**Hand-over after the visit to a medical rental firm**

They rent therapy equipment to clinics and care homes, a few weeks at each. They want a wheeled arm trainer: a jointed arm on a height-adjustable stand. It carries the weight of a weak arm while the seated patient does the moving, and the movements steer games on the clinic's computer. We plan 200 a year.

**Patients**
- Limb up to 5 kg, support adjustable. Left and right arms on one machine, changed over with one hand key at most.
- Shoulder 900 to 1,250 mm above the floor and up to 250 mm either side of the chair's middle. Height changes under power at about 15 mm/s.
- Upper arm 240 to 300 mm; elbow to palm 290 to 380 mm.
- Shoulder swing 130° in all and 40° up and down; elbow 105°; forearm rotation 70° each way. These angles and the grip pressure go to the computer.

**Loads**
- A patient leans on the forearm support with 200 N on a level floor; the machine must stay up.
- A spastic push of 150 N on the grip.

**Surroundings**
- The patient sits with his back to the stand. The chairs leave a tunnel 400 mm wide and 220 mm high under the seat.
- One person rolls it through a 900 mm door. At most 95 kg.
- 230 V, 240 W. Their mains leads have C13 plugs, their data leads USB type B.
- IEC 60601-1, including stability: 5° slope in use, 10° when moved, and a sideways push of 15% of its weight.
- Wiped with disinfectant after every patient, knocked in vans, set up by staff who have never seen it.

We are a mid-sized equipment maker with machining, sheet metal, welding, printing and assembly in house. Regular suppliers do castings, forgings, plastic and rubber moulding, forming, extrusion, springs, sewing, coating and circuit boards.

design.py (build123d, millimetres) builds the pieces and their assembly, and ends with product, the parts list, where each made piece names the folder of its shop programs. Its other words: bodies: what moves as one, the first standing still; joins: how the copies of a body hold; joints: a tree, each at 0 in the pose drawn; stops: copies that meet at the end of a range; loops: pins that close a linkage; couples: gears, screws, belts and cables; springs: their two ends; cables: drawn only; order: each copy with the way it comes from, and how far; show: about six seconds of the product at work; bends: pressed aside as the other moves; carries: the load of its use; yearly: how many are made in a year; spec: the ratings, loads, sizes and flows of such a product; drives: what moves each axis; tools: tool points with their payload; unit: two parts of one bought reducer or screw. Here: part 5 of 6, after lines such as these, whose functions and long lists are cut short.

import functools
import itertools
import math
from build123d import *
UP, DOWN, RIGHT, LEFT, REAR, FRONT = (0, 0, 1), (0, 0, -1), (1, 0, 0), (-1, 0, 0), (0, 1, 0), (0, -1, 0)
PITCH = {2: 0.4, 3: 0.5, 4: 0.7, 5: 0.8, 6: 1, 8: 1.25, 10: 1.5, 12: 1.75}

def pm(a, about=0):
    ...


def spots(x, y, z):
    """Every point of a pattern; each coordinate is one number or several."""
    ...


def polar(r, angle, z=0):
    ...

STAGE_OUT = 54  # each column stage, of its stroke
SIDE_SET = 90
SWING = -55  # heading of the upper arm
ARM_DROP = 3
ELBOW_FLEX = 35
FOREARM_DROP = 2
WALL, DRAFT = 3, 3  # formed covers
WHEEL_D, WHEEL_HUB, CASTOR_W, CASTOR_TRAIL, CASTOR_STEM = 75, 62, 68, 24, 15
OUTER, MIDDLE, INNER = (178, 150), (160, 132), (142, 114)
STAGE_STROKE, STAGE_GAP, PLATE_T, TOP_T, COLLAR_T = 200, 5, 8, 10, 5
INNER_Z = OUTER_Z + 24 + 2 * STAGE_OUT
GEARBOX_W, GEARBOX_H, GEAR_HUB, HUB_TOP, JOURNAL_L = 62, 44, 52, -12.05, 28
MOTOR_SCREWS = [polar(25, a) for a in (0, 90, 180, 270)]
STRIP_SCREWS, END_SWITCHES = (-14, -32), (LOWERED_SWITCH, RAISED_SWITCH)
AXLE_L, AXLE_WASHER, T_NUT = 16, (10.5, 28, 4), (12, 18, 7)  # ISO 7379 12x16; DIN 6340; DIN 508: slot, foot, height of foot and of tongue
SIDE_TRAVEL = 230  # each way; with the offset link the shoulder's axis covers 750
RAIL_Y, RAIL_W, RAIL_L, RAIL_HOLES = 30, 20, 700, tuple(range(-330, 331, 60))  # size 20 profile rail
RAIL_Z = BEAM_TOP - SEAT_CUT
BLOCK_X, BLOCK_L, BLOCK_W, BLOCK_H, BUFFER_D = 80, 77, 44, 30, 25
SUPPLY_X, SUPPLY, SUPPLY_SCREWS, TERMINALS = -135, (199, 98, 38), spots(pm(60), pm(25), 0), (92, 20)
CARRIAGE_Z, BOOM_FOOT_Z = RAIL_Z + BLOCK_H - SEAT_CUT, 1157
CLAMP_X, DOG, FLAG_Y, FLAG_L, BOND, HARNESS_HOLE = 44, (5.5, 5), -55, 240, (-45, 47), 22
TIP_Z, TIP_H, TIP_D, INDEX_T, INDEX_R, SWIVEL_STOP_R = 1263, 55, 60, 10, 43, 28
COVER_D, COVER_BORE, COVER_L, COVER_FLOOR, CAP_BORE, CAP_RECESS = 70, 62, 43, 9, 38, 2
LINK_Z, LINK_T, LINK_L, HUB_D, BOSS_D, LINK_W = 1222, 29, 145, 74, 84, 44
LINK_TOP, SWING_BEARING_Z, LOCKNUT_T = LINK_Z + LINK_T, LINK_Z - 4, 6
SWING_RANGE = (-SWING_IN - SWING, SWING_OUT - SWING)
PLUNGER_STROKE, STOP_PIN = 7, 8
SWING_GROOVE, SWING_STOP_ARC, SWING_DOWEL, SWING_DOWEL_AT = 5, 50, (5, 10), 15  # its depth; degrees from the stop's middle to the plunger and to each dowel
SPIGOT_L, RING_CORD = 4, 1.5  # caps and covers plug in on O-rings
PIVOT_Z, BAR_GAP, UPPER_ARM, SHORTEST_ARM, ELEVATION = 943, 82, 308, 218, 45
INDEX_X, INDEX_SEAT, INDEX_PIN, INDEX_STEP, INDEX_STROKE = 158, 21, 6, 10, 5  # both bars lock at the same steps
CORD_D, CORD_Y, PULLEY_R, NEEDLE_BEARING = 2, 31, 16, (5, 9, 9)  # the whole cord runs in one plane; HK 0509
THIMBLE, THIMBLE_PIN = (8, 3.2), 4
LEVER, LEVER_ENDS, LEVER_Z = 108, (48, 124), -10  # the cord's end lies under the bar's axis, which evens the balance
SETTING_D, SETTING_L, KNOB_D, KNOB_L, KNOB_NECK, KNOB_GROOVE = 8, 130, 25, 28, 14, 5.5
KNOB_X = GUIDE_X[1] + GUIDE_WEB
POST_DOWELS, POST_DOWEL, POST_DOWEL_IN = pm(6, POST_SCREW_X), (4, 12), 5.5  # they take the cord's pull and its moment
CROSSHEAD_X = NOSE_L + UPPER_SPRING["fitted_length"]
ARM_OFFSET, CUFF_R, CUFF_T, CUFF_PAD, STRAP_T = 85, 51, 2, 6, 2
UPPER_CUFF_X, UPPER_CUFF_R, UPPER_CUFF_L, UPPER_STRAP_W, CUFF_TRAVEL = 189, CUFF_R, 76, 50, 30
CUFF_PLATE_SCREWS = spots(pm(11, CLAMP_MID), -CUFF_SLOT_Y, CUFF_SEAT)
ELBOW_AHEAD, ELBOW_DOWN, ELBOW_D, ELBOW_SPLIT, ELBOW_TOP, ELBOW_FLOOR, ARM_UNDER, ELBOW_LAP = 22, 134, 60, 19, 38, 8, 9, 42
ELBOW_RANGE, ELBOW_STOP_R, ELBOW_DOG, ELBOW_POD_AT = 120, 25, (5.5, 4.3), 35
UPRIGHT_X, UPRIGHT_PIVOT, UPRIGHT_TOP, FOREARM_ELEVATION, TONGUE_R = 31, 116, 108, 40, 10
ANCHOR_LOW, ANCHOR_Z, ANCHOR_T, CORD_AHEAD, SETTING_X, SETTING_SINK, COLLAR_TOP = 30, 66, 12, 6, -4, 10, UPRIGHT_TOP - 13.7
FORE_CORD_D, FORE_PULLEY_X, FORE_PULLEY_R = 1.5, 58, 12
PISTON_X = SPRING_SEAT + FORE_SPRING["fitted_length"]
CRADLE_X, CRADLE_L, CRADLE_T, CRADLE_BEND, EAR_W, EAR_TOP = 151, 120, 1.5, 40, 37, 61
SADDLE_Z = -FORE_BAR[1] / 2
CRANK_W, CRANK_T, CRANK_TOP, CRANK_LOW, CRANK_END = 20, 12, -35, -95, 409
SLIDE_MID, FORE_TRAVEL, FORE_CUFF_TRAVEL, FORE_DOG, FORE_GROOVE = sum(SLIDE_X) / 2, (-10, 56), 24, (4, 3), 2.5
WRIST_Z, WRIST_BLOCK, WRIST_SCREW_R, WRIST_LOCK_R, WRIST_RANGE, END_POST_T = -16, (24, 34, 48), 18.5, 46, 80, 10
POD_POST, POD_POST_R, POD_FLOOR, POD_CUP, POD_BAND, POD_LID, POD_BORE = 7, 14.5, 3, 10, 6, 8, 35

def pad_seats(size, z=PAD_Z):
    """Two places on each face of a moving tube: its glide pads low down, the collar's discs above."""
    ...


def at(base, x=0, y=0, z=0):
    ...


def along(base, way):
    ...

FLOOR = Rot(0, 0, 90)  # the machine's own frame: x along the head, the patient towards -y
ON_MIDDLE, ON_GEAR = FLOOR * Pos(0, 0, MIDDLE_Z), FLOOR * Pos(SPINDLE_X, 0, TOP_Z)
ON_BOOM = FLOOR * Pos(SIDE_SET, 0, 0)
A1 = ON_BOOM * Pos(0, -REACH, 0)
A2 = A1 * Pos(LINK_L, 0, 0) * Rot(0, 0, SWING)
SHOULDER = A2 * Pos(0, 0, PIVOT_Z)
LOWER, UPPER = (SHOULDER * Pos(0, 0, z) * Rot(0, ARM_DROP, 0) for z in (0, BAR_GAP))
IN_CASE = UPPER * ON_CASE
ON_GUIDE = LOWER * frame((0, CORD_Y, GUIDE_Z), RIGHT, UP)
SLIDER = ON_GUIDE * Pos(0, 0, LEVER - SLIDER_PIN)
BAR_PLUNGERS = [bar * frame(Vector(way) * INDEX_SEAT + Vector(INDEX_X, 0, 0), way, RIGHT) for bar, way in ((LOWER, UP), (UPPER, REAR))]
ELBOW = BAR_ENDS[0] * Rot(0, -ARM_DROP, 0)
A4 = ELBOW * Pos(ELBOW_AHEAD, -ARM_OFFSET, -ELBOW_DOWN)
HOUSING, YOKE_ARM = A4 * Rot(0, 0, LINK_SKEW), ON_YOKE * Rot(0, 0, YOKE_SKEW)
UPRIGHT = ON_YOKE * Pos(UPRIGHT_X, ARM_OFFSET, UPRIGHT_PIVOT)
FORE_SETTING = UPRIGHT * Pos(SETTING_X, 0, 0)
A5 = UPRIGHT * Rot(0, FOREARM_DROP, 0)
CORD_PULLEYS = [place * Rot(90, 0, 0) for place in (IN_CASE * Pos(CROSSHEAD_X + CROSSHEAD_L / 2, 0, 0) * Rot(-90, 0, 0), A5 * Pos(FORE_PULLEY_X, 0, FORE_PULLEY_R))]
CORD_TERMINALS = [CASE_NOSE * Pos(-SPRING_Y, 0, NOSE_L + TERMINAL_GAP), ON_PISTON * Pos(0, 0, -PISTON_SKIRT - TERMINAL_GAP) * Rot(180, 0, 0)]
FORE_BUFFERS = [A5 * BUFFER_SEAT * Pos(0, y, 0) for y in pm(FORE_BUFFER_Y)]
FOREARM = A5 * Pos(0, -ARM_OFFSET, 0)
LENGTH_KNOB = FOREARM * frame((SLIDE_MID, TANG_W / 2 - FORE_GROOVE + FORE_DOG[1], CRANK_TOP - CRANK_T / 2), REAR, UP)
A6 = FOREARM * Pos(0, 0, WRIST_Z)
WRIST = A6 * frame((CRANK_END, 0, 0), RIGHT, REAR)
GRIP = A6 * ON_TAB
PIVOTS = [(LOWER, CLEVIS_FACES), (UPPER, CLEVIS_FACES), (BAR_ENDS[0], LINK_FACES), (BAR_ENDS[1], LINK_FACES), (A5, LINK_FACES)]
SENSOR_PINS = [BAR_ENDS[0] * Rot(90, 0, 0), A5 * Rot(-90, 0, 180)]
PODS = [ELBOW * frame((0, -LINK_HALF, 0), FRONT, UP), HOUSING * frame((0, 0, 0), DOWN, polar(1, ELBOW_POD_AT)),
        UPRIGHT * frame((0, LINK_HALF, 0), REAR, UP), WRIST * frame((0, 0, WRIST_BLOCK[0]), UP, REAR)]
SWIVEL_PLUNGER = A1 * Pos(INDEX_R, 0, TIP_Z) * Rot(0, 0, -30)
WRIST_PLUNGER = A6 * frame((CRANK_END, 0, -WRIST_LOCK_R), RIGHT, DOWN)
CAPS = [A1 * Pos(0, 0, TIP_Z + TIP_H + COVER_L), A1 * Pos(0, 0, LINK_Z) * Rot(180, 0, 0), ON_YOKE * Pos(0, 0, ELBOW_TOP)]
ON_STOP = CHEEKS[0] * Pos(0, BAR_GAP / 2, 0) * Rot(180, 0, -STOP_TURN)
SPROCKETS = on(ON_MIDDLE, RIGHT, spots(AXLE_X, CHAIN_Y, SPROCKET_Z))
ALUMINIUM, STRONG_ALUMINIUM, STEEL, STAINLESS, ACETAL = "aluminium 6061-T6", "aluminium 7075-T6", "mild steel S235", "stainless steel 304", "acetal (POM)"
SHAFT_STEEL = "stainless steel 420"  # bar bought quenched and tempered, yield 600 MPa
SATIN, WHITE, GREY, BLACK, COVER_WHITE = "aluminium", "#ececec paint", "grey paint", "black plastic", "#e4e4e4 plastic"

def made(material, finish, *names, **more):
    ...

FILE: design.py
def standard(size, *names):
    return {name: {"bought": size, "finish": "stainless steel"} for name in names}


def unit(what, finish, material, grams, *threads):
    return {"bought": what, "finish": finish, "material": material, "grams": grams, **({"threads": list(threads)} if threads else {})}


def thread(male, d, start, end, pitch=None):
    return {"male": male, "d": d, "pitch": pitch or PITCH[d], "from": list(start), "to": list(end)}


def n(name, first, last=None):
    """Copies first to last of a piece, or 1 to first."""
    return [f"{name}-{k}" for k in (range(first, last + 1) if last else range(1, first + 1))]


def one(*names):
    return [f"{name}-1" for name in names]


def put(copies, way=None, travel=40, base=FLOOR):
    step = {"put": [copies] if isinstance(copies, str) else copies}
    return {**step, "from": along(base, way), "travel": travel} if way else step


def group(name, steps, way=None, travel=40, base=FLOOR):
    return [{"group": name, "steps": steps}, put("@" + name, way, travel, base)]


def bearing(name, k):
    return [f"{name} bearing outer-{k}", f"{name} bearing inner-{k}"]


def pivot_end(seat, way, base):
    """Inner ring and thrust ring at one end of a pivot."""
    return [put(f"Pivot bearing inner-{seat}", way, 20, base), put(f"Thrust ring-{seat}", way, 10, base)]


def pivot_screw(k, way, base):
    return [put(f"Pivot washer-{k}", way, 10, base), put(f"Pivot screw-{k}", way, 15, base)]


def pivot_steps(k, pin, screws, enters=FRONT):
    """Rings, pin and end screws of pivot k, whose needle cups are in place."""
    base = PIVOTS[k - 1][0]
    return [*pivot_end(2 * k - 1, FRONT, base), *pivot_end(2 * k, REAR, base), put(pin, enters, 60, base), *[step for copy, way in screws for step in pivot_screw(copy, way, base)]]


def needle_cups(base, *seats_):
    return [put(f"Pivot bearing outer-{k}", FRONT if k % 2 else REAR, 15, base) for k in seats_]


def pod_copies(k):
    return [*n("Pod post", 2 * k - 1, 2 * k), *n("Pod screw", 2 * k - 1, 2 * k), *n("Sensor screw", 2 * k + 1, 2 * k + 2), *n("Pod seal", 2 * k - 1, 2 * k),
            f"Sensor cup-{k}", f"Sensor board-{k + 2}", f"Sensor ring-{k}", f"Sensor lid-{k}"]


def pod_steps(k, holder=None):
    pod = PODS[k - 1]
    layers = [holder, f"Magnet-{k + 2}", n("Pod post", 2 * k - 1, 2 * k), f"Sensor cup-{k}", n("Pod screw", 2 * k - 1, 2 * k), f"Sensor board-{k + 2}", n("Sensor screw", 2 * k + 1, 2 * k + 2)]
    band = [put(f"Sensor ring-{k}"), put(f"Pod seal-{2 * k - 1}", DOWN, 8, pod), put(f"Pod seal-{2 * k}", UP, 8, pod)]
    return [*(put(copies, UP, 25, pod) for copies in layers if copies), *group(f"sensor ring {k}", band, UP, 25, pod), put(f"Sensor lid-{k}", UP, 25, pod)]


def cap_steps(k, cap, seal):
    return group(cap.lower(), [put(f"{cap}-1"), put(seal, DOWN, 8, CAPS[k])], UP, 40, CAPS[k])


def pivot_rings(k, *screws):
    return n("Pivot bearing inner", 2 * k - 1, 2 * k) + n("Thrust ring", 2 * k - 1, 2 * k) + [f"Pivot {name}-{copy}" for copy in screws for name in ("washer", "screw")]


def pad_steps(size, first, name="Glide pad"):
    return [put(f"{name}-{first + k}", UP, 10, FLOOR * seat) for k, seat in enumerate(pad_seats(size))]


def hinge(name, parent, child, base, axis, z=0, **more):
    return {"name": name, "type": "hinge", "on": parent, "moves": child, "at": at(base, z=z), "axis": along(base, axis), **more}


def slide(name, parent, child, base, axis, span, **more):
    return {"name": name, "type": "slide", "on": parent, "moves": child, "at": at(base), "axis": along(base, axis), "range": list(span), **more}


def cable(d, finish, *stops):
    """A cable through (body, frame, point) or (body, frame, point, direction)."""
    points = [Vector(*at(stop[1], *stop[2])) for stop in stops]
    through = []
    for k, stop in enumerate(stops):
        ahead = sum(((b - a).normalized() for a, b in zip(points[max(k - 1, 0):k + 1], points[max(k, 1):k + 2])), Vector())
        way = Vector(*along(stop[1], stop[3])) if len(stop) > 3 else ahead
        through.append([stop[0], list(points[k]), [round(v, 4) for v in way.normalized()]])
    return {"d": d, "finish": finish, "through": through}


def round_pulley(x, z, r):
    """Length of a cord from (x, z) to a pulley of radius r at the origin, and on round it."""
    span = math.hypot(x, z)
    return math.sqrt(span ** 2 - r ** 2) + r * (math.atan2(z, x) + math.asin(r / span))


def upper_cord(rise):
    """From the slider over the shoulder pulley, with the bars raised by so many degrees."""
    x, z, _ = polar(BAR_GAP, 90 - rise)
    return round_pulley(LEVER - x, LEVER_Z - z, PULLEY_R)


def fore_cord(rise):
    anchor = (Rot(0, rise, 0) * Pos(CORD_AHEAD, 0, ANCHOR_Z)).position
    return round_pulley(FORE_PULLEY_X - anchor.X, anchor.Z - FORE_PULLEY_R, FORE_PULLEY_R)


def bar_locks(out):
    return {"lower bar lock": out, "upper bar lock": out}


def turns(travel, lead):
    """The degrees of a setting screw, or of its knob, for so much travel."""
    return sorted(round(-360 * end / lead) for end in travel)


# Mean spring travel for a degree of elevation; the upper cord doubles round its crosshead. The true travel follows the sine of the angle
UPPER_RATE = (upper_cord(-ELEVATION) - upper_cord(ELEVATION)) / (2 * ELEVATION) / 2
FORE_RATE = (fore_cord(-FOREARM_ELEVATION) - fore_cord(FOREARM_ELEVATION)) / (2 * FOREARM_ELEVATION)
LENGTH_RANGE, LEVER_RANGE = (SHORTEST_ARM - UPPER_ARM, 0), [end - LEVER for end in LEVER_ENDS]
ANCHOR_RANGE = (ANCHOR_LOW - ANCHOR_Z, round(COLLAR_TOP - 8 - ANCHOR_T / 2 - ANCHOR_Z, 1))
STAGE_RANGE = (-STAGE_OUT, STAGE_STROKE - STAGE_OUT)
SIDE_RANGE, DOG_OUT = pm(SIDE_TRAVEL, -SIDE_SET), 5 * 360
ARM_RANGE, FORE_RANGE = pm(ELEVATION, ARM_DROP), pm(FOREARM_ELEVATION, FOREARM_DROP)
FLEX_RANGE = (-ELBOW_FLEX, ELBOW_RANGE - ELBOW_FLEX)

GEAR_MOTOR = "worm gear motor 24 V DC 8 A, 5 N m at 112 rpm, 10% duty, self-locking, with thrust bearing and Hall counter"
LEAD_SCREW, CASTOR, RAIL_GUIDE = "lead screw Tr16x4 with machined ends and spot-drilled bronze flange nut", "twin-wheel castor 75 mm with brake pedal, M12x15 stem", "profile rail guide size 20, rail 700 with two blocks"
PLUNGERS = {"Swivel": ("index plunger M12x1.5, hardened pin 8, with pull ring and rest position", 12, 1.5),
            "Swing": ("index plunger M12x1.5, hardened pin 8, with long nose and pull ring", 12, 1.5),
            "Wrist": ("index plunger M10x1, pin 6, with pull ring and rest position", 10, 1)}
HARD_PINS = {"Swivel stop": (STOP_PIN, 16), "Forearm stop": (5, 32), "Pulley pin": (5, 24), "Crosshead pin": (5, 14), "Foot dowel": (5, 16), "Thimble pin": (THIMBLE_PIN, 12),
             "Swing stop dowel": SWING_DOWEL, "Case dowel": POST_DOWEL}
BAR_PLUNGER, BINDING_SCREW = "low index plunger M10x1, pin 6, with knob and rest position", "black binding screw M3, sleeve 4 x 3.3"
BEARINGS = {"Main": ("angular contact ball bearing 7004 2RS 20x42x12", 44, 24), "Elbow": ("angular contact ball bearing 7002 2RS 15x32x9", 20, 10),
            "Pivot": ("drawn cup needle bearing HK 1210 with inner ring IR 8x12x12.5", 4.6, 5.9)}

PIECES = {
    **made("ABS", COVER_WHITE, "Base cover", "Cover post", "Nose post", "Shell boss", "Column bezel"),
    **made("ABS V0", COVER_WHITE, "Front shell", "Rear shell"),
    **made(STEEL, GREY, "Base plate", "Leg rib", "Nose rib"),
    **made(STEEL, WHITE, "Carriage plate", "Side flag", "Boom neck", "Boom foot", "Boom side", "Boom back", "Boom belly"),
    **made(STEEL, "zinc steel", "Foot plate", "Middle plate", "Top plate", "Nut tube", "Chain mast", "Tie rod", "Switch strip", "Handset plate"),
    **made(STEEL, "black paint", "Slide lid"),
    **made("aluminium 6063-T6", "#a4a6a8 anodised", "Outer tube", "Middle tube", "Inner tube"),
    **made("aluminium 6063-T6", SATIN, "Spring case"),
    **made("PA12", COVER_WHITE, "Outer collar", "Middle collar"),
    **made("PA12", BLACK, "Swing cap", "Cuff shell"),
    **made(ALUMINIUM, WHITE, "Tip housing", "Sensor cover"),
    **made(ALUMINIUM, SATIN, "Head foot", "Head post", "Beam", "Chain anchor", "Offset link", "Shoulder post", "Clevis block", "Fork", "Cuff clamp", "Spring post",
           "Cuff plate", "Case cap", "Case spine", "Shoulder pulley", "Crosshead pulley", "Cord pulley", "Upright", "Bar cap", "Forearm plate", "Slide block", "Wrist block", "Magnet holder",
           "Sensor cup", "Sensor lid"),
    **made(STRONG_ALUMINIUM, SATIN, "Index plate", "Cheek", "Inner bar", "Elbow link", "Elbow housing", "Elbow yoke", "Forearm bar", "Cranked bar", "Case nose", "Crosshead"),
    **made(ALUMINIUM, "black paint", "Grip core"),
    **made("aluminium 5052-H32", SATIN, "Grip cradle", "Tray"),
    **made(SHAFT_STEEL, "stainless steel", "Swivel shaft", "Swing shaft", "Elbow shaft", "Wrist shaft"),
    **made("stainless steel 303", "stainless steel", "Bearing spacer", "Inner spacer", "Swivel spacer", "Swing spacer", "Wrist spacer", "Pivot spacer", "Shoulder pin", "Elbow pin",
           "Sensor pin", "Stop stud", "Stop bush"),
    **made(STAINLESS, "stainless steel", "Outer bar", "Lever guide", "Cradle", "Cable guard", "Swing stop"),
    **made("brass C360", "brass", "Lever slider", "Thimble", "Cord terminal"),
    **made("brass C360", "nickel", "Cord anchor", "Support knob"),
    **made(ACETAL, "white plastic", "Glide pad", "Glide disc", "Bar slipper"),
    **made(ACETAL, BLACK, "Top cap", "Hub cap", "Elbow cap", "Sensor ring", "Piston", "Thrust ring"),
    **made("spring steel", "blackened steel", "Upper spring", "Forearm spring"),
    **made("fabric", "black fabric", "Upper cuff", "Upper strap", "Strap tail", "Loop tab", "Upper binding", "Forearm cuff", "Forearm strap", "Forearm binding"),
    **made("foam", "black foam", "Upper pad", "Saddle pad", "Forearm pad"),
    **made("silicone", "black rubber", "Grip sleeve"),
    **made("rubber NBR", "black rubber", "Stop sleeve"),
    **made("FR4", "green", "Main board", "Sensor board"),
    **standard("TAPPING 4.8x25", "Cover screw"), **standard("TAPPING 4.8x19", "Boss screw"), **standard("TAPPING 2.2x6.5", "Cap screw"),
    **standard("ISO4762 M8x20", "Column bolt", "Head bolt"), **standard("ISO4762 M8x90", "Anchor screw"),
    **standard("ISO4762 M8x40", "Foot screw"), **standard("ISO4762 M5x30", "Case screw"), **standard("ISO4762 M6x20", "Spindle screw"),
    **standard("ISO4762 M5x16", "Rail screw", "Cheek screw"), **standard("ISO4762 M5x14", "Block screw"),
    **standard("ISO10642 M3x16", "Upper cord screw"), **standard("ISO4026 M3x10", "Cord lock screw"),
    **standard("ISO4762 M4x16", "Tip screw"), **standard("ISO4762 M8x16", "Foot lock screw"), **standard("ISO4762 M4x20", "Wrist stop screw"),
    **standard("ISO7380 M3x14", "Pod screw"), **standard("ISO4762 M2x4", "Sensor screw"), **standard("ISO4026 M4x4", "Set screw"),
    **standard("ISO4026 M4x10", "Shaft screw", "Swing cap screw"), **standard("ISO4026 M4x6", "Nut key", "Slider key", "Sensor pin screw"), **standard("ISO4026 M3x6", "Knob keeper"), **standard("ISO4026 M3x3", "Collar set screw"),
    **standard("ISO10642 M8x20", "Rod screw"), **standard("ISO10642 M6x20", "Motor screw"), **standard("ISO10642 M5x20", "Tube screw"),

    **standard("ISO10642 M4x20", "Index screw", "Wrist block screw"), **standard("ISO10642 M4x16", "Nose screw"), **standard("ISO10642 M5x12", "Cuff screw"),
    **standard("ISO7380 M6x16", "Tail screw"), **standard("ISO7380 M5x30", "Rear screw"), **standard("ISO7380 M5x12", "Collar screw", "Neck screw", "Wrist screw", "Pivot screw"),
    **standard("ISO7380 M5x10", "Tray screw"), **standard("ISO7380 M4x16", "Grip screw"), **standard("ISO7380 M4x14", "Cradle screw", "Earth stud"),
    **standard("ISO7380 M4x10", "Strip screw", "Lid screw", "Bar stop screw"), **standard("ISO7380 M4x8", "Bond screw"), **standard("ISO4032 M4", "Earth nut"),
    **standard("ISO7380 M3x12", "Guard screw"), **standard("ISO7380 M3x8", "Bar cap screw"), **standard("ISO7380 M3x6", "Supply screw", "Main board screw"),
    **standard("ISO2338 6x16", "Post dowel"), **standard("ISO2338 4x12", "Cheek dowel"), **standard("ISO2338 5x8", "Window pin"), **standard("STANDOFF M3x10", "Stand off"),
    **standard("MAGNET 6x2.5", "Magnet"), **standard("MAGNET 20x3", "Handset magnet"), **standard("BEARING 6000", "Wrist bearing outer", "Wrist bearing inner"),
    **{name: {"bought": f"ORING {bore - 1 - RING_CORD}x{RING_CORD}"} for name, bore in (("Top cap seal", COVER_BORE), ("Cap seal", CAP_BORE), ("Pod seal", POD_BORE))},
    **{name: unit(f"hardened dowel pin ISO 8734 {d}x{length}", "stainless steel", "hardened shaft steel", round(0.006 * d * d * length, 1)) for name, (d, length) in HARD_PINS.items()},
    **{f"{name} bearing outer": unit(what, "steel", "steel", grams) for name, (what, grams, _) in BEARINGS.items()},
    **{f"{name} bearing inner": unit(what, "steel", "steel", grams) for name, (what, _, grams) in BEARINGS.items()},
    **{f"{name} plunger": unit(what, "stainless steel", "stainless steel", 1.3 * d, thread(True, d, (0, 0, 0), (0, 0, -9), pitch)) for name, (what, d, pitch) in PLUNGERS.items()},
    **{f"{name} plunger pin": unit(what, "stainless steel", "stainless steel", 1.5 * d) for name, (what, d, _) in PLUNGERS.items()},
    "Castor": unit(CASTOR, "white plastic", "PA6", 340, thread(True, 12, (0, 0, 0), (0, 0, CASTOR_STEM))),
    "Castor tyre": unit(CASTOR, "black rubber", "TPU", 30),
    "Gear motor": unit(GEAR_MOTOR, "dark grey paint", "steel", 950, *[thread(False, 6, p, (p[0], p[1], -12)) for p in MOTOR_SCREWS],
                       *[thread(False, 4, (0, -GEARBOX_W / 2, z), (0, 9 - GEARBOX_W / 2, z)) for z in STRIP_SCREWS]),
    "Gear motor output": unit(GEAR_MOTOR, "steel", "steel", 180),
    "Spindle": unit(LEAD_SCREW, "steel", "steel", 360, thread(False, 6, (0, 0, JOURNAL_L), (0, 0, JOURNAL_L - 12))),
    "Spindle nut": unit(LEAD_SCREW, "bronze", "bronze", 130),
    "Sprocket": unit("idler sprocket 06B, 11 teeth, bronze-bushed bore 12", "blackened steel", "steel", 45),
    "Sprocket axle": unit("shoulder screw ISO 7379 12x16 M10", "blackened steel", "steel", 38, thread(True, 10, (0, 0, 0), (0, 0, -16))),
    "Axle washer": unit("hardened washer DIN 6340 10.5x28x4", "blackened steel", "steel", 16),
    "Axle nut": unit("T-slot nut DIN 508 M10x12", "blackened steel", "steel", 22, thread(False, 10, (0, 0, -T_NUT[2]), (0, 0, T_NUT[2]))),
    "Proximity switch": unit("inductive proximity switch M8x1 for all metals, range 2 mm, NPN break contact, 24 V 10 mA", "nickel", "brass", 8, thread(True, 8, (0, 0, -19), (0, 0, 0), 1)),
    "Switch nut": unit("thin lock nut M8x1", "nickel", "brass", 2, thread(False, 8, (0, 0, 0), (0, 0, 3), 1)),
    "Beam grommet": unit("rubber grommet for a 14 mm hole in a 6 mm wall", "black rubber", "rubber", 1.8),
    "Neck grommet": unit("rubber grommet for a 22 mm hole in a 3 mm wall", "black rubber", "rubber", 1.6),
    "Rail": unit(RAIL_GUIDE, "steel", "steel", 1500),
    "Rail block": unit(RAIL_GUIDE, "steel", "steel", 300, *[thread(False, 5, p, (p[0], p[1], BLOCK_H - 7)) for p in spots(pm(18), pm(16), BLOCK_H)]),
    "Buffer": unit("rubber buffer 25x20 with M6x18 stud", "black rubber", "rubber", 22, thread(True, 6, (0, 0, 0), (0, 0, -18))),
    "Power supply": unit("enclosed medical power supply 230 V to 24 V 240 W, with terminal cover", "aluminium", "aluminium", 750, *[thread(False, 3, p, (p[0], p[1], 6)) for p in SUPPLY_SCREWS]),
    "Mains inlet": unit("snap-in mains inlet IEC 60320 C14 with switch and fuse, 230 V 3.15 A", BLACK, "PA6", 35),
    "Handset": unit("hand control 24 V with hold-to-run up and down keys, latching stop key and 2.5 m coiled lead", "grey plastic", "ABS", 140),
    "Handset socket": unit("panel socket, 3 poles, locking, 22 mm, 24 V", BLACK, "PA6", 18, thread(True, 22.2, (0, 0, -WALL), (0, 0, -14), 1.5)),
    "Brush strip": {**unit("self-adhesive brush strip 28 wide, cut to length", BLACK, "PA6", 18), "flexible": True},
    "Stop button": unit("latching stop button 22 mm, 24 V 10 A", "red plastic", "PA6", 45, thread(True, 22.2, (0, 0, -WALL), (0, 0, -14), 1.5)),
    "USB socket": unit("panel socket USB type B, 22 mm", BLACK, "PA6", 18, thread(True, 22.2, (0, 0, -WALL), (0, 0, -14), 1.5)),
    "Panel nut": unit("panel nut M22x1.5", BLACK, "PA6", 2, thread(False, 22.2, (0, 0, 0), (0, 0, 5), 1.5)),
    "Shell spacer": unit("nylon spacer 5.3x12x22", "white plastic", "PA6", 2),
    "Cable sleeve": unit("rubber cable sleeve grommet for a 13 mm hole", "black rubber", "rubber", 2),
    "Side clamp": unit("knurled knob screw M8x100 with dog point", "stainless steel", "stainless steel", 68, thread(True, 8, (0, 0, 0), (0, 0, 60))),
    "Length clamp": unit("knurled knob screw M6x15 with dog point", "stainless steel", "stainless steel", 32, thread(True, 6, (0, 0, 0), (0, 0, 12))),
    "Locknut": unit("locknut KM4 M20x1, self-locking", "steel", "steel", 19, thread(False, 20, (0, 0, 0), (0, 0, LOCKNUT_T), 1)),
    "Elbow locknut": unit("locknut KM2 M15x1, self-locking", "steel", "steel", 10, thread(False, 15, (0, 0, 0), (0, 0, 5), 1)),
    "Strap loop": unit("wire loop for 50 mm webbing", "stainless steel", "stainless steel", 3),
    "Cuff post": unit(BINDING_SCREW, BLACK, "brass", 0.8, thread(False, 3, (0, 0, 0.2 - CUFF_T - CRADLE_T), (0, 0, 0.6))),
    "Cuff post screw": unit(BINDING_SCREW, BLACK, "brass", 0.9, thread(True, 3, (0, 0, 0), (0, 0, -CUFF_T - CRADLE_T))),
    "Bar plunger": unit(BAR_PLUNGER, "stainless steel", "stainless steel", 8, thread(True, 10, (0, 0, 0), (0, 0, -6.7), 1)),
    "Bar plunger pin": unit(BAR_PLUNGER, BLACK, "stainless steel", 9),
    "Bar bush": unit("plastic plain bush 22x24x12", "grey plastic", "PA6", 1.3),
    **dict.fromkeys(("Swing stop screw", "Cuff plate screw"), unit("knurled screw DIN 653 M5x12", "stainless steel", "stainless steel", 11, thread(True, 5, (0, 0, 0), (0, 0, -12)))),
    "Plate screw": unit("knurled screw DIN 653 M4x12", "stainless steel", "stainless steel", 6, thread(True, 4, (0, 0, 0), (0, 0, -12))),
    "Forearm buffer": unit("polyurethane buffer 10x10, 90 Shore A, with M4x6 stud", "black rubber", "TPU", 2, thread(True, 4, (0, 0, 0), (0, 0, -6))),
    "Elbow stop": unit("set screw M12x20, 45H, with dog turned to 5.5x4.3 and nylon thread lock", "blackened steel", "steel", 12, thread(True, 12, (0, 0, 0), (0, 0, ELBOW_DOG[1] - 20))),
    "Foot pilot": unit("hollow dowel 8.4x12x10", "steel", "steel", 4.5),
    "Upper setting screw": unit("socket cap screw M8x130, fully threaded", "stainless steel", "stainless steel", 50, thread(True, SETTING_D, (0, 0, 0), (0, 0, -SETTING_L))),
    "Forearm setting screw": unit("socket cap screw M8x70, fully threaded, with nylon thread lock", "stainless steel", "stainless steel", 30, thread(True, 8, (0, 0, 0), (0, 0, -70))),
    "Forearm cord screw": unit("self-locking socket cap screw ISO 4762 M3x20, with nylon patch", "stainless steel", "stainless steel", 1.4, thread(True, 3, (0, 0, -2), (0, 0, -20))),
    "Tie screw": unit("extra long socket cap screw M4x130", "stainless steel", "stainless steel", 13, thread(True, 4, (0, 0, -105), (0, 0, -130))),
    "Needle bearing": unit("drawn cup needle bearing HK 0509 5x9x9", "steel", "steel", 2),
    "Forearm setting collar": unit("set collar 8x14x8", "stainless steel", "stainless steel", 6, thread(False, 3, (7, 0, 4), (4, 0, 4))),
    "Cable bush": unit("split nylon cable bush 3.2x8x3.6", BLACK, "PA6", 0.05),
    "Earth lug": unit("ring lug M4 for the earth wire", "tin", "copper", 0.4),
    "Earth lock washer": unit("serrated lock washer DIN 6798 A4.3", "zinc steel", "steel", 0.2),
    **dict.fromkeys(("Wrist washer", "Pivot washer"), unit("heavy washer DIN 7349 M5", "stainless steel", "stainless steel", 2.4)),
    "Guard spacer": unit("spacer 3.2x6x5", "nickel", "brass", 0.9),
    "Pod post": unit("spacer 3.2x6x7", "nickel", "brass", 1.2),
    "Pressure sensor": unit("air pressure sensor M10x1, 0 to 100 kPa, 5 V", "stainless steel", "stainless steel", 14, thread(True, 10, (0, 0, 0), (0, 0, 8), 1)),
}

BODIES = {
    "base": one("Base plate"),
    "middle stage": one("Middle plate", "Middle tube", "Middle collar", "Nut tube", "Spindle nut", "Nut key", "Chain mast") + n("Tube screw", 5, 8)
    + n("Collar screw", 5, 8) + n("Glide pad", 8) + n("Glide disc", 9, 16) + n("Sprocket axle", 2) + n("Axle washer", 2) + one("Axle nut"),
    "lower sprocket": ["Sprocket-1"],
    "upper sprocket": ["Sprocket-2"],
    "head": one("Inner tube", "Top plate", "Gear motor", "Switch strip", "Head foot", "Head post", "Beam", "Tray", "Power supply", "Earth stud", "Earth lock washer", "Main board",
                "Front shell", "Rear shell", "Beam grommet", "Mains inlet", "Handset", "Handset magnet", "Handset plate", "Handset socket", "Stop button", "USB socket") + ["Chain anchor-2", "Tie rod-2", "Anchor screw-2", "Rod screw-2"]
    + n("Tube screw", 9, 12) + n("Glide pad", 9, 16) + n("Motor screw", 4) + n("Strip screw", 2) + n("Proximity switch", 3) + n("Switch nut", 3) + n("Head bolt", 4) + n("Rail", 2)
    + n("Earth lug", 2) + n("Earth nut", 2) + n("Rail screw", 2 * len(RAIL_HOLES)) + n("Buffer", 2) + n("Tray screw", 4) + n("Supply screw", 4) + n("Stand off", 6) + n("Main board screw", 6) + n("Shell boss", 2)
    + n("Boss screw", 2) + n("Neck screw", 4) + n("Shell spacer", 2) + n("Rear screw", 2) + n("Panel nut", 3) + n("Brush strip", 2),
    "spindle": one("Spindle", "Gear motor output", "Spindle screw"),
    "boom": ["Earth lock washer-2", "Earth lug-3"] + one("Carriage plate", "Side flag", "Bond screw", "Neck grommet", "Boom neck", "Boom foot", "Boom back", "Boom belly", "Cable sleeve", "Tip housing", "Index plate", "Swivel stop", "Bearing spacer",
                "Sensor cover", "Cable bush", "Top cap", "Top cap seal", "Swivel plunger", "Sensor board") + n("Rail block", 4) + n("Block screw", 16) + n("Boom side", 2) + n("Tail screw", 4)
    + n("Index screw", 4) + n("Main bearing outer", 2) + n("Tip screw", 4) + n("Sensor screw", 2),
    "side knob": one("Side clamp"),
    "swivel pin": one("Swivel plunger pin"),
    "offset link": one("Offset link", "Swivel shaft", "Swivel spacer", "Inner spacer", "Shaft screw", "Locknut", "Hub cap", "Cap seal", "Swing plunger", "Swing plunger pin",
                       "Swing cap", "Swing cap screw", "Magnet holder", "Magnet") + ["Sensor board-2"]
    + n("Main bearing inner", 2) + n("Main bearing outer", 3, 4) + n("Cap screw", 2),
    "shoulder": one("Swing shaft", "Swing spacer", "Shoulder post", "Swing stop", "Swing stop screw", "Clevis block", "Stop stud", "Stop bush", "Stop sleeve")
    + ["Locknut-2", "Magnet holder-2", "Magnet-2"] + n("Post dowel", 2) + n("Swing stop dowel", 2) + n("Main bearing inner", 3, 4) + n("Cheek", 2) + n("Cheek dowel", 4) + n("Cheek screw", 8) + n("Pivot bearing outer", 4),
    "lower bar": one("Fork", "Outer bar", "Bar bush", "Shoulder pin", "Pivot spacer", "Cuff clamp", "Bar plunger", "Bar stop screw", "Lever guide", "Knob keeper", "Set screw")
    + pivot_rings(1, 1, 2) + n("Cuff plate screw", 2),
    "lower index pin": ["Bar plunger pin-1"],
    "upper index pin": ["Bar plunger pin-2"],
    "support knob": one("Support knob"),
    "lever slider": one("Lever slider", "Slider key", "Thimble", "Thimble pin", "Upper setting screw"),
    "upper cuff": one("Cuff plate", "Upper cuff", "Cuff shell", "Saddle pad", "Strap loop") + n("Upper pad", 2)
    + n("Upper strap", 2) + n("Strap tail", 2) + n("Upper binding", 2) + n("Loop tab", 2) + n("Cuff screw", 2),
    "lower inner bar": one("Inner bar", "Bar slipper", "Sensor pin", "Sensor pin screw") + ["Magnet-3"] + pivot_rings(3, 5),
    "upper bar": one("Shoulder pulley", "Spring post", "Spring case", "Case nose", "Case spine", "Case cap") + bearing("Pivot", 11)
    + ["Fork-2", "Outer bar-2", "Bar bush-2", "Shoulder pin-2", "Bar plunger-2", "Bar stop screw-2", "Set screw-2"] + pivot_rings(2, 3, 4)
    + one("Case screw", "Cord terminal", "Cord lock screw") + ["Thimble-3", "Thimble pin-3"] + n("Upper cord screw", 2) + n("Case dowel", 2) + n("Nose screw", 2) + n("Tie screw", 2) + n("Upper spring", 2),
    "upper inner bar": ["Inner bar-2", "Bar slipper-2", "Elbow pin-1"] + pivot_rings(4, 6, 7),
    "crosshead": one("Crosshead", "Crosshead pin", "Window pin", "Crosshead pulley", "Needle bearing"),
    "elbow link": one("Elbow link", "Elbow housing", "Elbow stop", "Foot screw", "Foot lock screw", "Foot pilot", "Foot dowel") + n("Pivot bearing outer", 5, 8) + n("Elbow bearing outer", 2)
    + pod_copies(1) + pod_copies(2),
    "elbow yoke": one("Elbow yoke", "Elbow shaft", "Elbow locknut", "Elbow cap", "Upright") + ["Magnet holder-3", "Magnet-4", "Shaft screw-2", "Cap seal-2", "Foot screw-2", "Foot pilot-2", "Foot dowel-2"]
    + n("Elbow bearing inner", 2) + n("Forearm stop", 2) + n("Pivot bearing outer", 9, 10) + pod_copies(3),
    "forearm setting screw": one("Forearm setting screw", "Forearm setting collar", "Collar set screw"),
    "cord anchor": ["Cord anchor-1", "Thimble-2", "Thimble pin-2"],
    "forearm": one("Forearm bar", "Cord pulley", "Pulley pin", "Forearm spring", "Bar cap")
    + ["Sensor pin-2", "Sensor pin screw-2", "Magnet-5", "Needle bearing-2"] + pivot_rings(5, 8) + n("Bar cap screw", 2) + n("Forearm buffer", 2) + n("Plate screw", 4),
    "forearm cuff": one("Forearm plate", "Slide block", "Slide lid", "Cradle", "Forearm cuff", "Forearm pad") + n("Lid screw", 6)
    + n("Cradle screw", 3) + n("Forearm strap", 2) + n("Forearm binding", 2) + n("Cuff post", 4) + n("Cuff post screw", 4),
    "piston": one("Piston") + ["Cord terminal-2", "Thimble-4", "Thimble pin-4"] + n("Forearm cord screw", 2),
    "length knob": one("Length clamp"),
    "hand bar": one("Cranked bar", "Cable guard", "Wrist block", "Wrist stop screw", "Wrist block screw", "Wrist plunger")
    + n("Guard spacer", 2) + n("Guard screw", 2) + n("Wrist bearing outer", 2) + pod_copies(4),
    "wrist pin": one("Wrist plunger pin"),
    "grip": one("Wrist shaft", "Wrist spacer", "Grip cradle", "Wrist washer", "Wrist screw", "Grip core", "Grip sleeve", "Pressure sensor") + ["Magnet holder-4", "Magnet-6"]
    + n("Wrist bearing inner", 2) + n("Grip screw", 2),
}


def joined(how, host, *copies):
    return [[copy, host, how] for copy in copies]


def paired(how, copies, hosts):
    return [[copy, host, how] for copy, host in zip(copies, hosts)]


PIVOT_HOSTS = ["Cheek-1", "Cheek-2"] * 2 + ["Elbow link-1"] * 4 + ["Upright-1"] * 2 + ["Shoulder pulley-1"]
JOINS = [
    # Fillet welds; the boom's corner seams are ground flush. Screws in the column and the arm go in with medium threadlocker, except those that set it to the patient and the side.
    *joined("weld", "Base plate-1", *n("Leg rib", 2), *n("Nose rib", 2)), *joined("weld", "Middle plate-1", "Nut tube-1", "Chain mast-1"),
    *joined("weld", "Leg rib-1", "Leg rib-2"),  # a sealing run over their top and ends; the fillets to the plate lie on the pair's outer faces
    *joined("weld", "Head post-1", "Head foot-1", "Beam-1"), *joined("weld", "Boom neck-1", "Carriage plate-1", "Boom foot-1"), *joined("weld", "Carriage plate-1", "Side flag-1"),
    *joined("weld", "Boom foot-1", *n("Boom side", 2), "Boom back-1", "Boom belly-1"),
    *[join for side in n("Boom side", 2) for join in joined("weld", side, "Boom back-1", "Boom belly-1")],
    *joined("glue", "Base cover-1", *n("Cover post", 2), "Nose post-1", "Column bezel-1"), *joined("glue", "Front shell-1", *n("Shell boss", 2)),
    *joined("glue", "Rear shell-1", *n("Shell spacer", 2), "Handset plate-1"), *joined("magnet", "Handset plate-1", "Handset magnet-1"), *joined("glue", "Handset-1", "Handset magnet-1"),
    *paired("glue", n("Brush strip", 2), one("Front shell", "Rear shell")),
    *joined("press", "Outer collar-1", *n("Glide disc", 8)), *joined("press", "Middle collar-1", *n("Glide disc", 9, 16)),
    *joined("press", "Middle tube-1", *n("Glide pad", 8)), *joined("press", "Inner tube-1", *n("Glide pad", 9, 16)), *joined("press", "Tray-1", *n("Stand off", 6)),
    *joined("snap", "Rear shell-1", "Mains inlet-1"),
    *paired("snap", one("Boom belly", "Beam", "Boom neck"), one("Cable sleeve", "Beam grommet", "Neck grommet")),
    *joined("press", "Index plate-1", "Swivel stop-1"), *joined("press", "Offset link-1", *n("Main bearing outer", 3, 4)), *joined("press", "Clevis block-1", *n("Post dowel", 2), *n("Cheek dowel", 4)),
    *joined("press", "Swing stop-1", *n("Swing stop dowel", 2)), *joined("press", "Spring post-1", *n("Case dowel", 2)),
    *joined("press", "Stop bush-1", "Cheek-1", "Stop stud-1"), *joined("glue", "Stop stud-1", "Stop sleeve-1"), *paired("press", n("Pivot bearing outer", 11), PIVOT_HOSTS),
    *paired("glue", n("Outer bar", 2), n("Fork", 2)), *paired("glue", one("Cuff clamp", "Spring post", "Lever guide"), [*n("Outer bar", 2), "Cuff clamp-1"]),  # retaining compound
    *paired("press", n("Bar bush", 2), n("Outer bar", 2)), *paired("press", n("Bar slipper", 2), n("Inner bar", 2)),
    *paired("press", n("Needle bearing", 2), one("Crosshead pulley", "Cord pulley")), *paired("press", n("Thimble pin", 4), one("Lever slider", "Cord anchor") + n("Cord terminal", 2)),
    *joined("glue", "Upper cuff-1", *n("Upper pad", 2)),
    *paired("glue", one("Saddle pad", "Forearm pad"), one("Cuff shell", "Forearm cuff")),  # closed-cell foam that wipes clean; each cuff comes off by its screws
    # Each strap is sewn to one side of its cuff's opening, and closes over it by hook and loop; drawn closed
    *joined("sew", "Upper cuff-1", *n("Upper strap", 2), *n("Upper binding", 2)), *paired("sew", n("Strap tail", 2), n("Upper strap", 2)), *joined("sew", "Upper strap-1", *n("Loop tab", 2)),
    *joined("linked", "Strap loop-1", *n("Loop tab", 2)), *joined("sew", "Forearm cuff-1", *n("Forearm strap", 2), *n("Forearm binding", 2)),
    *joined("press", "Sensor cover-1", "Cable bush-1"), *joined("press", "Crosshead-1", "Crosshead pin-1", "Window pin-1"), *joined("press", "Elbow housing-1", *n("Elbow bearing outer", 2)),
    *joined("press", "Elbow link-1", "Foot pilot-1", "Foot dowel-1"), *joined("press", "Upright-1", "Foot pilot-2", "Foot dowel-2", *n("Forearm stop", 2)), *joined("press", "Forearm bar-1", "Pulley pin-1"),
    *joined("glue", "Grip core-1", "Grip sleeve-1"),  # silicone adhesive, which also seals the sensor's thread
    *paired("press", 2 * ["Top cap seal-1", *n("Cap seal", 2)], one("Top cap", "Hub cap", "Elbow cap", "Sensor cover", "Offset link", "Elbow yoke")),
    *[join for k in range(1, 5) for join in paired("press", 2 * n("Pod seal", 2 * k - 1, 2 * k), [f"Sensor {name}-{k}" for name in ("ring", "ring", "cup", "lid")])],
    *paired("glue", n("Magnet holder", 4), one("Swivel shaft", "Swing shaft", "Elbow shaft", "Wrist shaft")),
    *paired("glue", n("Magnet", 6), [*n("Magnet holder", 2), "Sensor pin-1", "Magnet holder-3", "Sensor pin-2", "Magnet holder-4"]),
]

JOINTS = [
    slide("lift", "base", "head", Pos(0, 0, INNER_Z), UP, [2 * v for v in STAGE_RANGE]),
    slide("middle stage", "base", "middle stage", ON_MIDDLE, UP, STAGE_RANGE),
    *[hinge(name, "middle stage", name, seat, UP) for name, seat in zip(("lower sprocket", "upper sprocket"), SPROCKETS)],
    hinge("spindle", "head", "spindle", ON_GEAR, UP, -GEAR_HUB),
    slide("side setting", "head", "boom", ON_BOOM * Pos(0, 0, RAIL_Z), RIGHT, SIDE_RANGE, after={"side clamp": DOG_OUT}, holds_by=one("Side clamp", "Beam")),
    {**hinge("side clamp", "boom", "side knob", ON_BOOM * Pos(CLAMP_X, 0, CARRIAGE_Z), UP, range=[0, DOG_OUT]), "type": "screw", "pitch": PITCH[8]},
    slide("swivel lock", "boom", "swivel pin", SWIVEL_PLUNGER, UP, (0, PLUNGER_STROKE), holds_by=one("Swivel plunger", "Swivel plunger pin")),
    hinge("A1 boom swivel", "boom", "offset link", A1, UP, TIP_Z, range=[-180, 0], holds_by=one("Swivel plunger pin", "Offset link"),
          after={"swivel lock": PLUNGER_STROKE, "A2 shoulder swing": -SWING, "A4 elbow": FLEX_RANGE[0]}),
    hinge("A2 shoulder swing", "offset link", "shoulder", A2, UP, LINK_Z, range=list(SWING_RANGE)),  # A2 and A4 stand upright and run free; no weight turns them
    hinge("A3 shoulder elevation", "shoulder", "lower bar", LOWER, FRONT, range=list(ARM_RANGE), holds_by="hand", after={"upper arm length": 0}),
    hinge("upper bar", "shoulder", "upper bar", UPPER, FRONT),
    slide("cuff setting", "lower bar", "upper cuff", LOWER * Pos(*CUFF_PLATE_SCREWS[0]), RIGHT, (-CUFF_TRAVEL, 0), holds_by=one("Cuff plate screw", "Cuff plate")),
    *[slide(f"{name} bar lock", f"{name} bar", f"{name} index pin", place, UP, (0, INDEX_STROKE), holds_by=[f"Bar plunger-{k}", f"Bar plunger pin-{k}"])
      for k, name, place in zip((1, 2), ("lower", "upper"), BAR_PLUNGERS)],
    slide("upper arm length", "lower bar", "lower inner bar", LOWER * Pos(INDEX_X, 0, 0), RIGHT, LENGTH_RANGE, holds_by=one("Bar plunger pin", "Inner bar"),
          after={"cuff setting": -CUFF_TRAVEL, **bar_locks(INDEX_STROKE)}),
    slide("upper bar length", "upper bar", "upper inner bar", UPPER * Pos(INDEX_X, 0, 0), RIGHT, LENGTH_RANGE, holds_by=["Bar plunger pin-2", "Inner bar-2"]),
    hinge("elbow level", "lower inner bar", "elbow link", ELBOW, FRONT),
    hinge("upper support", "lower bar", "support knob", ON_GUIDE, UP, KNOB_X, range=turns(LEVER_RANGE, PITCH[SETTING_D]), holds_by=one("Support knob", "Upper setting screw")),
    slide("cord lever", "lower bar", "lever slider", SLIDER, UP, LEVER_RANGE),
    slide("upper spring", "upper bar", "crosshead", IN_CASE * Pos(CROSSHEAD_X, 0, 0), RIGHT, [UPPER_RATE * v for v in ARM_RANGE]),
    hinge("A4 elbow", "elbow link", "elbow yoke", A4, DOWN, ELBOW_SPLIT, range=list(FLEX_RANGE)),
    hinge("A5 forearm elevation", "elbow yoke", "forearm", A5, FRONT, range=list(FORE_RANGE), holds_by="hand"),
    hinge("forearm support", "elbow yoke", "forearm setting screw", FORE_SETTING, UP, COLLAR_TOP, range=turns(ANCHOR_RANGE, PITCH[8]), holds_by=one("Forearm setting screw", "Cord anchor")),
    slide("cord anchor", "elbow yoke", "cord anchor", FORE_SETTING * Pos(0, 0, ANCHOR_Z), UP, ANCHOR_RANGE),
    slide("forearm spring", "forearm", "piston", A5 * Pos(PISTON_X, 0, 0), RIGHT, [FORE_RATE * v for v in FORE_RANGE]),
    slide("forearm cuff setting", "forearm", "forearm cuff", FOREARM * Pos(SLIDE_MID, ARM_OFFSET, SADDLE_Z), RIGHT, (-FORE_CUFF_TRAVEL, 0), holds_by=one("Plate screw", "Forearm plate")),
    {**hinge("length clamp", "forearm cuff", "length knob", LENGTH_KNOB, UP, range=[0, 360]), "type": "screw", "pitch": PITCH[6]},
    slide("forearm length", "forearm cuff", "hand bar", FOREARM * Pos(SLIDE_MID, 0, CRANK_TOP), RIGHT, FORE_TRAVEL, after={"length clamp": 360}, holds_by=one("Length clamp", "Cranked bar")),
    slide("wrist lock", "hand bar", "wrist pin", WRIST_PLUNGER, UP, (0, PLUNGER_STROKE), holds_by=one("Wrist plunger", "Wrist plunger pin")),
    hinge("A6 forearm rotation", "hand bar", "grip", WRIST, UP, range=list(pm(WRIST_RANGE)), after={"wrist lock": PLUNGER_STROKE}, holds_by="hand"),
]


def stops(joint, span, low, high=None):
    return [{"joint": joint, "at": end, "between": pair} for end, pair in zip(span, (low, high or low))]

STOPS = [
    *stops("lift", [2 * v for v in STAGE_RANGE], one("Middle plate", "Foot plate"), one("Spindle", "Spindle nut")),
    *stops("side setting", SIDE_RANGE, ["Rail block-1", "Buffer-1"], ["Rail block-3", "Buffer-2"]),
    *stops("A1 boom swivel", (-180, 0), one("Swivel stop", "Offset link")),
    *stops("A2 shoulder swing", SWING_RANGE, one("Swing plunger pin", "Shoulder post"), one("Swing plunger pin", "Swing stop")),
    *stops("A3 shoulder elevation", ARM_RANGE, ["Fork-2", "Stop sleeve-1"], ["Fork-1", "Stop sleeve-1"]),
    *stops("cuff setting", (-CUFF_TRAVEL, 0), ["Cuff plate screw-2", "Cuff plate-1"], one("Cuff plate screw", "Cuff plate")),
    *stops("upper arm length", LENGTH_RANGE, one("Bar stop screw", "Inner bar")),
    *stops("cord lever", LEVER_RANGE, one("Upper setting screw", "Support knob"), one("Slider key", "Lever guide")),
    *stops("cord anchor", ANCHOR_RANGE, ["Cord anchor-1", "Forearm stop-2"], one("Cord anchor", "Forearm setting collar")),
    *stops("A4 elbow", FLEX_RANGE, one("Elbow stop", "Elbow yoke")),
    *stops("A5 forearm elevation", FORE_RANGE, ["Forearm bar-1", "Forearm stop-1"], one("Forearm buffer", "Upright")),
    *stops("forearm cuff setting", (-FORE_CUFF_TRAVEL, 0), one("Plate screw", "Forearm plate")),
    *stops("forearm length", FORE_TRAVEL, one("Length clamp", "Cranked bar")),
    *stops("A6 forearm rotation", pm(WRIST_RANGE), one("Wrist stop screw", "Grip cradle")),
]

COLUMN_STEPS = [
    put("Middle plate-1"), put(one("Nut tube", "Chain mast"), UP), put("Axle nut-1", LEFT, 12),
    put(n("Axle washer", 2), RIGHT), put(n("Sprocket", 2), RIGHT), put(n("Sprocket axle", 2), RIGHT),
    put(one("Spindle", "Spindle nut"), UP, 200), put("Nut key-1", LEFT, 10), put(n("Chain anchor", 2), RIGHT), put("Tie rod-1", DOWN, 150), put("Anchor screw-1", UP, 100),
    put("Tie rod-2", UP), put("Anchor screw-2", DOWN, 100),
    *group("middle tube", [put("Middle tube-1"), *pad_steps(MIDDLE, 1)], UP, 500), put(n("Tube screw", 5, 8), DOWN),
    put("Outer tube-1", DOWN, 330), put("Foot plate-1", DOWN), put(n("Tube screw", 4) + ["Rod screw-1"], DOWN),
    *group("outer collar", [put("Outer collar-1"), *pad_steps(MIDDLE, 1, "Glide disc")], UP, 220), put(n("Collar screw", 4), UP),
    *group("inner tube", [put("Inner tube-1"), *pad_steps(INNER, 9)], UP, 440),
    *group("middle collar", [put("Middle collar-1"), *pad_steps(INNER, 9, "Glide disc")], UP, 130), put(n("Collar screw", 5, 8), UP),
    *group("lift drive", [put(one("Gear motor", "Gear motor output")), put("Switch strip-1", FRONT), put(n("Strip screw", 2), FRONT), put(n("Proximity switch", 2), FRONT),
                          put(n("Switch nut", 2), REAR, 12.5), put("Top plate-1", UP), put(n("Motor screw", 4), UP)], UP, 290),
    put(n("Tube screw", 9, 12) + ["Rod screw-2", "Spindle screw-1"], UP, 45),
]
HEAD_STEPS = [
    *group("head frame", [put("Head foot-1"), put("Head post-1", UP), put("Beam-1", UP)], UP), put(n("Head bolt", 4), UP), put("Beam grommet-1", DOWN),
    put("Proximity switch-3", FRONT), put("Switch nut-3", FRONT),
    put(n("Rail", 2), UP), put(n("Rail screw", 2 * len(RAIL_HOLES)), UP), put(n("Rail block", 3, 4), RIGHT, 300), put(n("Rail block", 2), LEFT, 480), put(n("Buffer", 2), UP),
    *group("tray", [put("Tray-1"), put(n("Stand off", 6), FRONT), put("Power supply-1", REAR), put(n("Supply screw", 4), FRONT), put("Main board-1", REAR),
                    put(n("Main board screw", 6), REAR), put("Earth stud-1", FRONT),
                    *[put(copy, REAR) for copy in ("Earth lock washer-1", "Earth lug-1", "Earth nut-1", "Earth lug-2", "Earth nut-2")]], FRONT), put(n("Tray screw", 4), FRONT),
    *group("boom", [put("Boom foot-1"), put("Boom neck-1", DOWN), put("Carriage plate-1", DOWN), put("Side flag-1", FRONT), put("Boom side-1", UP), put(one("Boom back", "Boom belly"), RIGHT, 70),
                    put("Boom side-2", RIGHT), put("Cable sleeve-1", DOWN), put("Neck grommet-1", REAR),
                    *[put(copy, UP, 12) for copy in ("Earth lock washer-2", "Earth lug-3", "Bond screw-1")]], UP, 90), put(n("Block screw", 16), UP, 20), put("Side clamp-1", UP, 110),
]
SWIVEL_STEPS = [
    put("Tip housing-1"), *group("index plate", [put("Index plate-1"), put("Swivel stop-1", DOWN), put(one("Swivel plunger", "Swivel plunger pin"), UP)], DOWN, 60), put(n("Index screw", 4), DOWN),
    put(bearing("Main", 1), UP, 60), put(one("Bearing spacer", "Inner spacer"), UP, 60), put(bearing("Main", 2), UP), put("Swivel spacer-1", DOWN),
    *group("offset link", [put("Offset link-1"), put(bearing("Main", 3), UP), put(bearing("Main", 4), UP)], DOWN),
    put("Swivel shaft-1", DOWN, 110), put("Locknut-1", UP), put("Shaft screw-1", REAR, 30), put("Magnet holder-1", UP), put("Magnet-1", UP),
    *cap_steps(1, "Hub cap", "Cap seal-1"), put("Sensor cover-1", UP),
    put("Cable bush-1", FRONT, 10), put(n("Tip screw", 4), UP, 50),
    put("Sensor board-1", UP), put(n("Sensor screw", 2), UP), *cap_steps(0, "Top cap", "Top cap seal-1"),
]


def pulley_steps(k, name, way, base, travel):
    return group(name.lower(), [put(f"{name}-1"), put(f"Needle bearing-{k}", UP, 12, CORD_PULLEYS[k - 1])], way, travel, base)


def thimble_steps(k, way, base):
    return [put(f"Thimble-{k}", way, 20, base), put(f"Thimble pin-{k}", REAR, 20, base)]


def terminal_steps(k, screws):
    end = CORD_TERMINALS[k - 1]
    return [*group(f"cord terminal {k}", [put(f"Cord terminal-{k}"), *thimble_steps(k + 2, UP, end)], UP, 20, end), put(n(screws, 2), DOWN, 25, end)]


def foot_steps(k):
    return [put([f"Foot pilot-{k}", f"Foot dowel-{k}"], DOWN, 15)]


SPRING_CASE_STEPS = [
    put("Spring post-1"), put(n("Case dowel", 2), UP, 15, IN_CASE),
    *group("spring case", [put("Spring case-1"), *group("case nose", [put("Case spine-1"), put("Case nose-1", LEFT, 15, IN_CASE), put(n("Nose screw", 2), LEFT, 25, IN_CASE),
                                                                      *terminal_steps(1, "Upper cord screw")], LEFT, 95, IN_CASE)], UP, 20, IN_CASE),
    put("Cord lock screw-1", LEFT, 15, IN_CASE), put("Case screw-1", UP, 45, IN_CASE), put(n("Upper spring", 2), RIGHT, 205, IN_CASE),
    *group("crosshead", [put("Crosshead-1"), *pulley_steps(1, "Crosshead pulley", RIGHT, IN_CASE, 45), put("Crosshead pin-1", UP, 30, IN_CASE)], RIGHT, 95, IN_CASE),
    put("Window pin-1", FRONT, 15, IN_CASE), put("Case cap-1", RIGHT, 15, IN_CASE), put(n("Tie screw", 2), RIGHT, 135, IN_CASE),
]
LEVER_STEPS = [
    put("Lever guide-1", LEFT, 30, LOWER), put("Support knob-1", RIGHT, 15, LOWER), put("Knob keeper-1", DOWN, 12, LOWER),
    *group("lever slider", [put("Lever slider-1"), *thimble_steps(1, UP, LOWER)], LEFT, 95, LOWER), put("Upper setting screw-1", RIGHT, 75, LOWER), put("Slider key-1", UP, 15, LOWER),
]


def bar_steps(k, collar, base):
    return [put(f"Outer bar-{k}"), put(collar, RIGHT, 90, base), *(LEVER_STEPS if k == 1 else []), put(f"Fork-{k}", LEFT, 30, base), put(f"Set screw-{k}", DOWN, 10, base),
            *group(f"inner bar {k}", [put(f"Inner bar-{k}"), put(f"Bar slipper-{k}", LEFT, 15, base)], RIGHT, 90, base), put(f"Bar bush-{k}", RIGHT, 160, base),
            put(f"Bar stop screw-{k}", DOWN, 20, base), put([f"Bar plunger-{k}", f"Bar plunger pin-{k}"], UP, 20, BAR_PLUNGERS[k - 1])]


def cheek_steps(k, way, *fittings):
    return [*group(f"cheek {k}", [put(f"Cheek-{k}"), *needle_cups(SHOULDER, k, k + 2), *fittings], way, 30, SHOULDER), put(n("Cheek screw", 4 * k - 3, 4 * k), way, 25, SHOULDER)]


SHOULDER_STEPS = [
    *group("post", [put("Clevis block-1"), put(n("Cheek dowel", 2), FRONT, 12, SHOULDER), put(n("Cheek dowel", 3, 4), REAR, 12, SHOULDER), put(n("Post dowel", 2), UP), put("Shoulder post-1", UP),
                    *group("swing stop", [put("Swing stop-1"), put(n("Swing stop dowel", 2), DOWN, 12)], UP, 15), put("Swing stop screw-1", DOWN, 15),
                    put("Swing shaft-1", DOWN, 170), put("Swing spacer-1", UP, 50), put("Magnet holder-2", UP), put("Magnet-2", UP)], DOWN, 50),
    put("Locknut-2", UP), *group("swing cap", [put("Swing cap-1"), put("Sensor board-2", DOWN), put(n("Cap screw", 2), DOWN)], UP), put("Swing cap screw-1", REAR, 25),
    put(one("Swing plunger", "Swing plunger pin"), UP),
    # Both pins stand in the front cheek first, so that everything behind it goes on over a pin.
    *cheek_steps(1, FRONT, put("Stop bush-1", UP, 15, ON_STOP), *group("stop stud", [put("Stop stud-1"), put("Stop sleeve-1", DOWN, 55, ON_STOP)], UP, 15, ON_STOP)),
    *[step for k, bar in ((1, LOWER), (2, UPPER)) for step in (*pivot_end(2 * k - 1, FRONT, bar), put(f"Shoulder pin-{k}", FRONT, 80, bar), *pivot_screw(2 * k - 1, FRONT, bar))],
    *group("lower bar", [*bar_steps(1, "Cuff clamp-1", LOWER), put("Cuff plate-1", DOWN, 20, LOWER), put(n("Cuff plate screw", 2), DOWN, 25, LOWER)], REAR, 65, LOWER),
    *group("upper bar", [{"group": "spring unit", "steps": SPRING_CASE_STEPS}, *bar_steps(2, "@spring unit", UPPER)], REAR, 65, UPPER),
    put("Pivot spacer-1", REAR, 30, LOWER), put("Pivot bearing inner-11", REAR, 30, UPPER),
    *group("shoulder pulley", [put("Shoulder pulley-1"), put("Pivot bearing outer-11", REAR, 15, UPPER)], REAR, 30, UPPER), *cheek_steps(2, REAR),
    *[step for k, bar in ((2, LOWER), (4, UPPER)) for step in (*pivot_end(k, REAR, bar), *pivot_screw(k, REAR, bar))],
    *group("elbow link", [put("Elbow link-1"), *needle_cups(ELBOW, 5, 6, 7, 8), *foot_steps(1)], RIGHT, 40, ELBOW),
    *pivot_steps(3, "Sensor pin-1", ((5, REAR),)), put("Sensor pin screw-1", RIGHT, 15, SENSOR_PINS[0]),
    *pivot_steps(4, "Elbow pin-1", ((6, FRONT), (7, REAR))), *pod_steps(1),
]
ELBOW_STEPS = [
    put("Elbow housing-1"), put(bearing("Elbow", 1), UP), put(bearing("Elbow", 2), UP), put("Elbow shaft-1", DOWN, 55), put("Elbow yoke-1", UP),
    put("Elbow locknut-1", UP), put("Shaft screw-2", LEFT, 25, YOKE_ARM), put("Elbow stop-1", DOWN, 30), *cap_steps(2, "Elbow cap", "Cap seal-2"), *pod_steps(2, "Magnet holder-3"),
    *group("upright", [put("Upright-1"), *needle_cups(UPRIGHT, 9, 10), *foot_steps(2), put(n("Forearm stop", 2), REAR, 35, UPRIGHT)], UP), put("Foot screw-2", DOWN, 45),
    *group("cord anchor", [put("Cord anchor-1"), *thimble_steps(2, RIGHT, UPRIGHT)], LEFT, 30, UPRIGHT),
    put("Forearm setting collar-1", LEFT, 30, UPRIGHT), put("Forearm setting screw-1", UP, 85), put("Collar set screw-1", LEFT, 20, UPRIGHT),
]
HAND_STEPS = [
    put("Cranked bar-1"), put(one("Wrist plunger", "Wrist plunger pin"), RIGHT, 25, A6),
    *group("wrist block", [put("Wrist block-1"), put(bearing("Wrist", 2), LEFT, 25, A6), put(bearing("Wrist", 1), LEFT, 25, A6)], RIGHT, 20, A6),
    put(one("Wrist stop screw", "Wrist block screw"), LEFT, 30, A6), put("Wrist shaft-1", RIGHT, 55, A6), put("Wrist spacer-1", LEFT, 25, A6),
    {"put": ["Grip cradle-1"], "path": [along(A6, (-7, 0, 0)), along(A6, (0, -60, 0))]}, put("Wrist washer-1", LEFT, 10, A6), put("Wrist screw-1", LEFT, 18, A6),
    *group("grip", [put("Grip core-1"), put("Pressure sensor-1", DOWN, 40, GRIP), put("Grip sleeve-1", UP, 170, GRIP)], UP, 30, GRIP), put(n("Grip screw", 2), DOWN, 25, GRIP),
    *pod_steps(4, "Magnet holder-4"), put(n("Guard spacer", 2), DOWN, 10, A6), put("Cable guard-1", DOWN, 15, A6), put(n("Guard screw", 2), DOWN, 15, A6),
]
FOREARM_STEPS = [
    put("Forearm bar-1"), *pulley_steps(2, "Cord pulley", UP, A5, 30), put("Pulley pin-1", REAR, 35, A5), put("Forearm spring-1", RIGHT, 215, A5),
    *group("piston", [put("Piston-1"), *terminal_steps(2, "Forearm cord screw")], RIGHT, 100, A5), put(n("Forearm buffer", 2), UP, 12, FORE_BUFFERS[0]),
    put("Bar cap-1", RIGHT, 10, A5), put(n("Bar cap screw", 2), RIGHT, 15, A5), put("Forearm plate-1", DOWN, 15, A5), put(n("Plate screw", 4), DOWN, 20, A5),
    put("Slide block-1", DOWN, 15, A5), put("Cradle-1", UP, 30, A5), put(n("Cradle screw", 3), UP, 25, A5), *group("hand", HAND_STEPS, DOWN, 40, A5),
    put("Slide lid-1", DOWN, 15, A5), put(n("Lid screw", 6), DOWN, 15, A5), put("Length clamp-1", REAR, 15, A5),
]
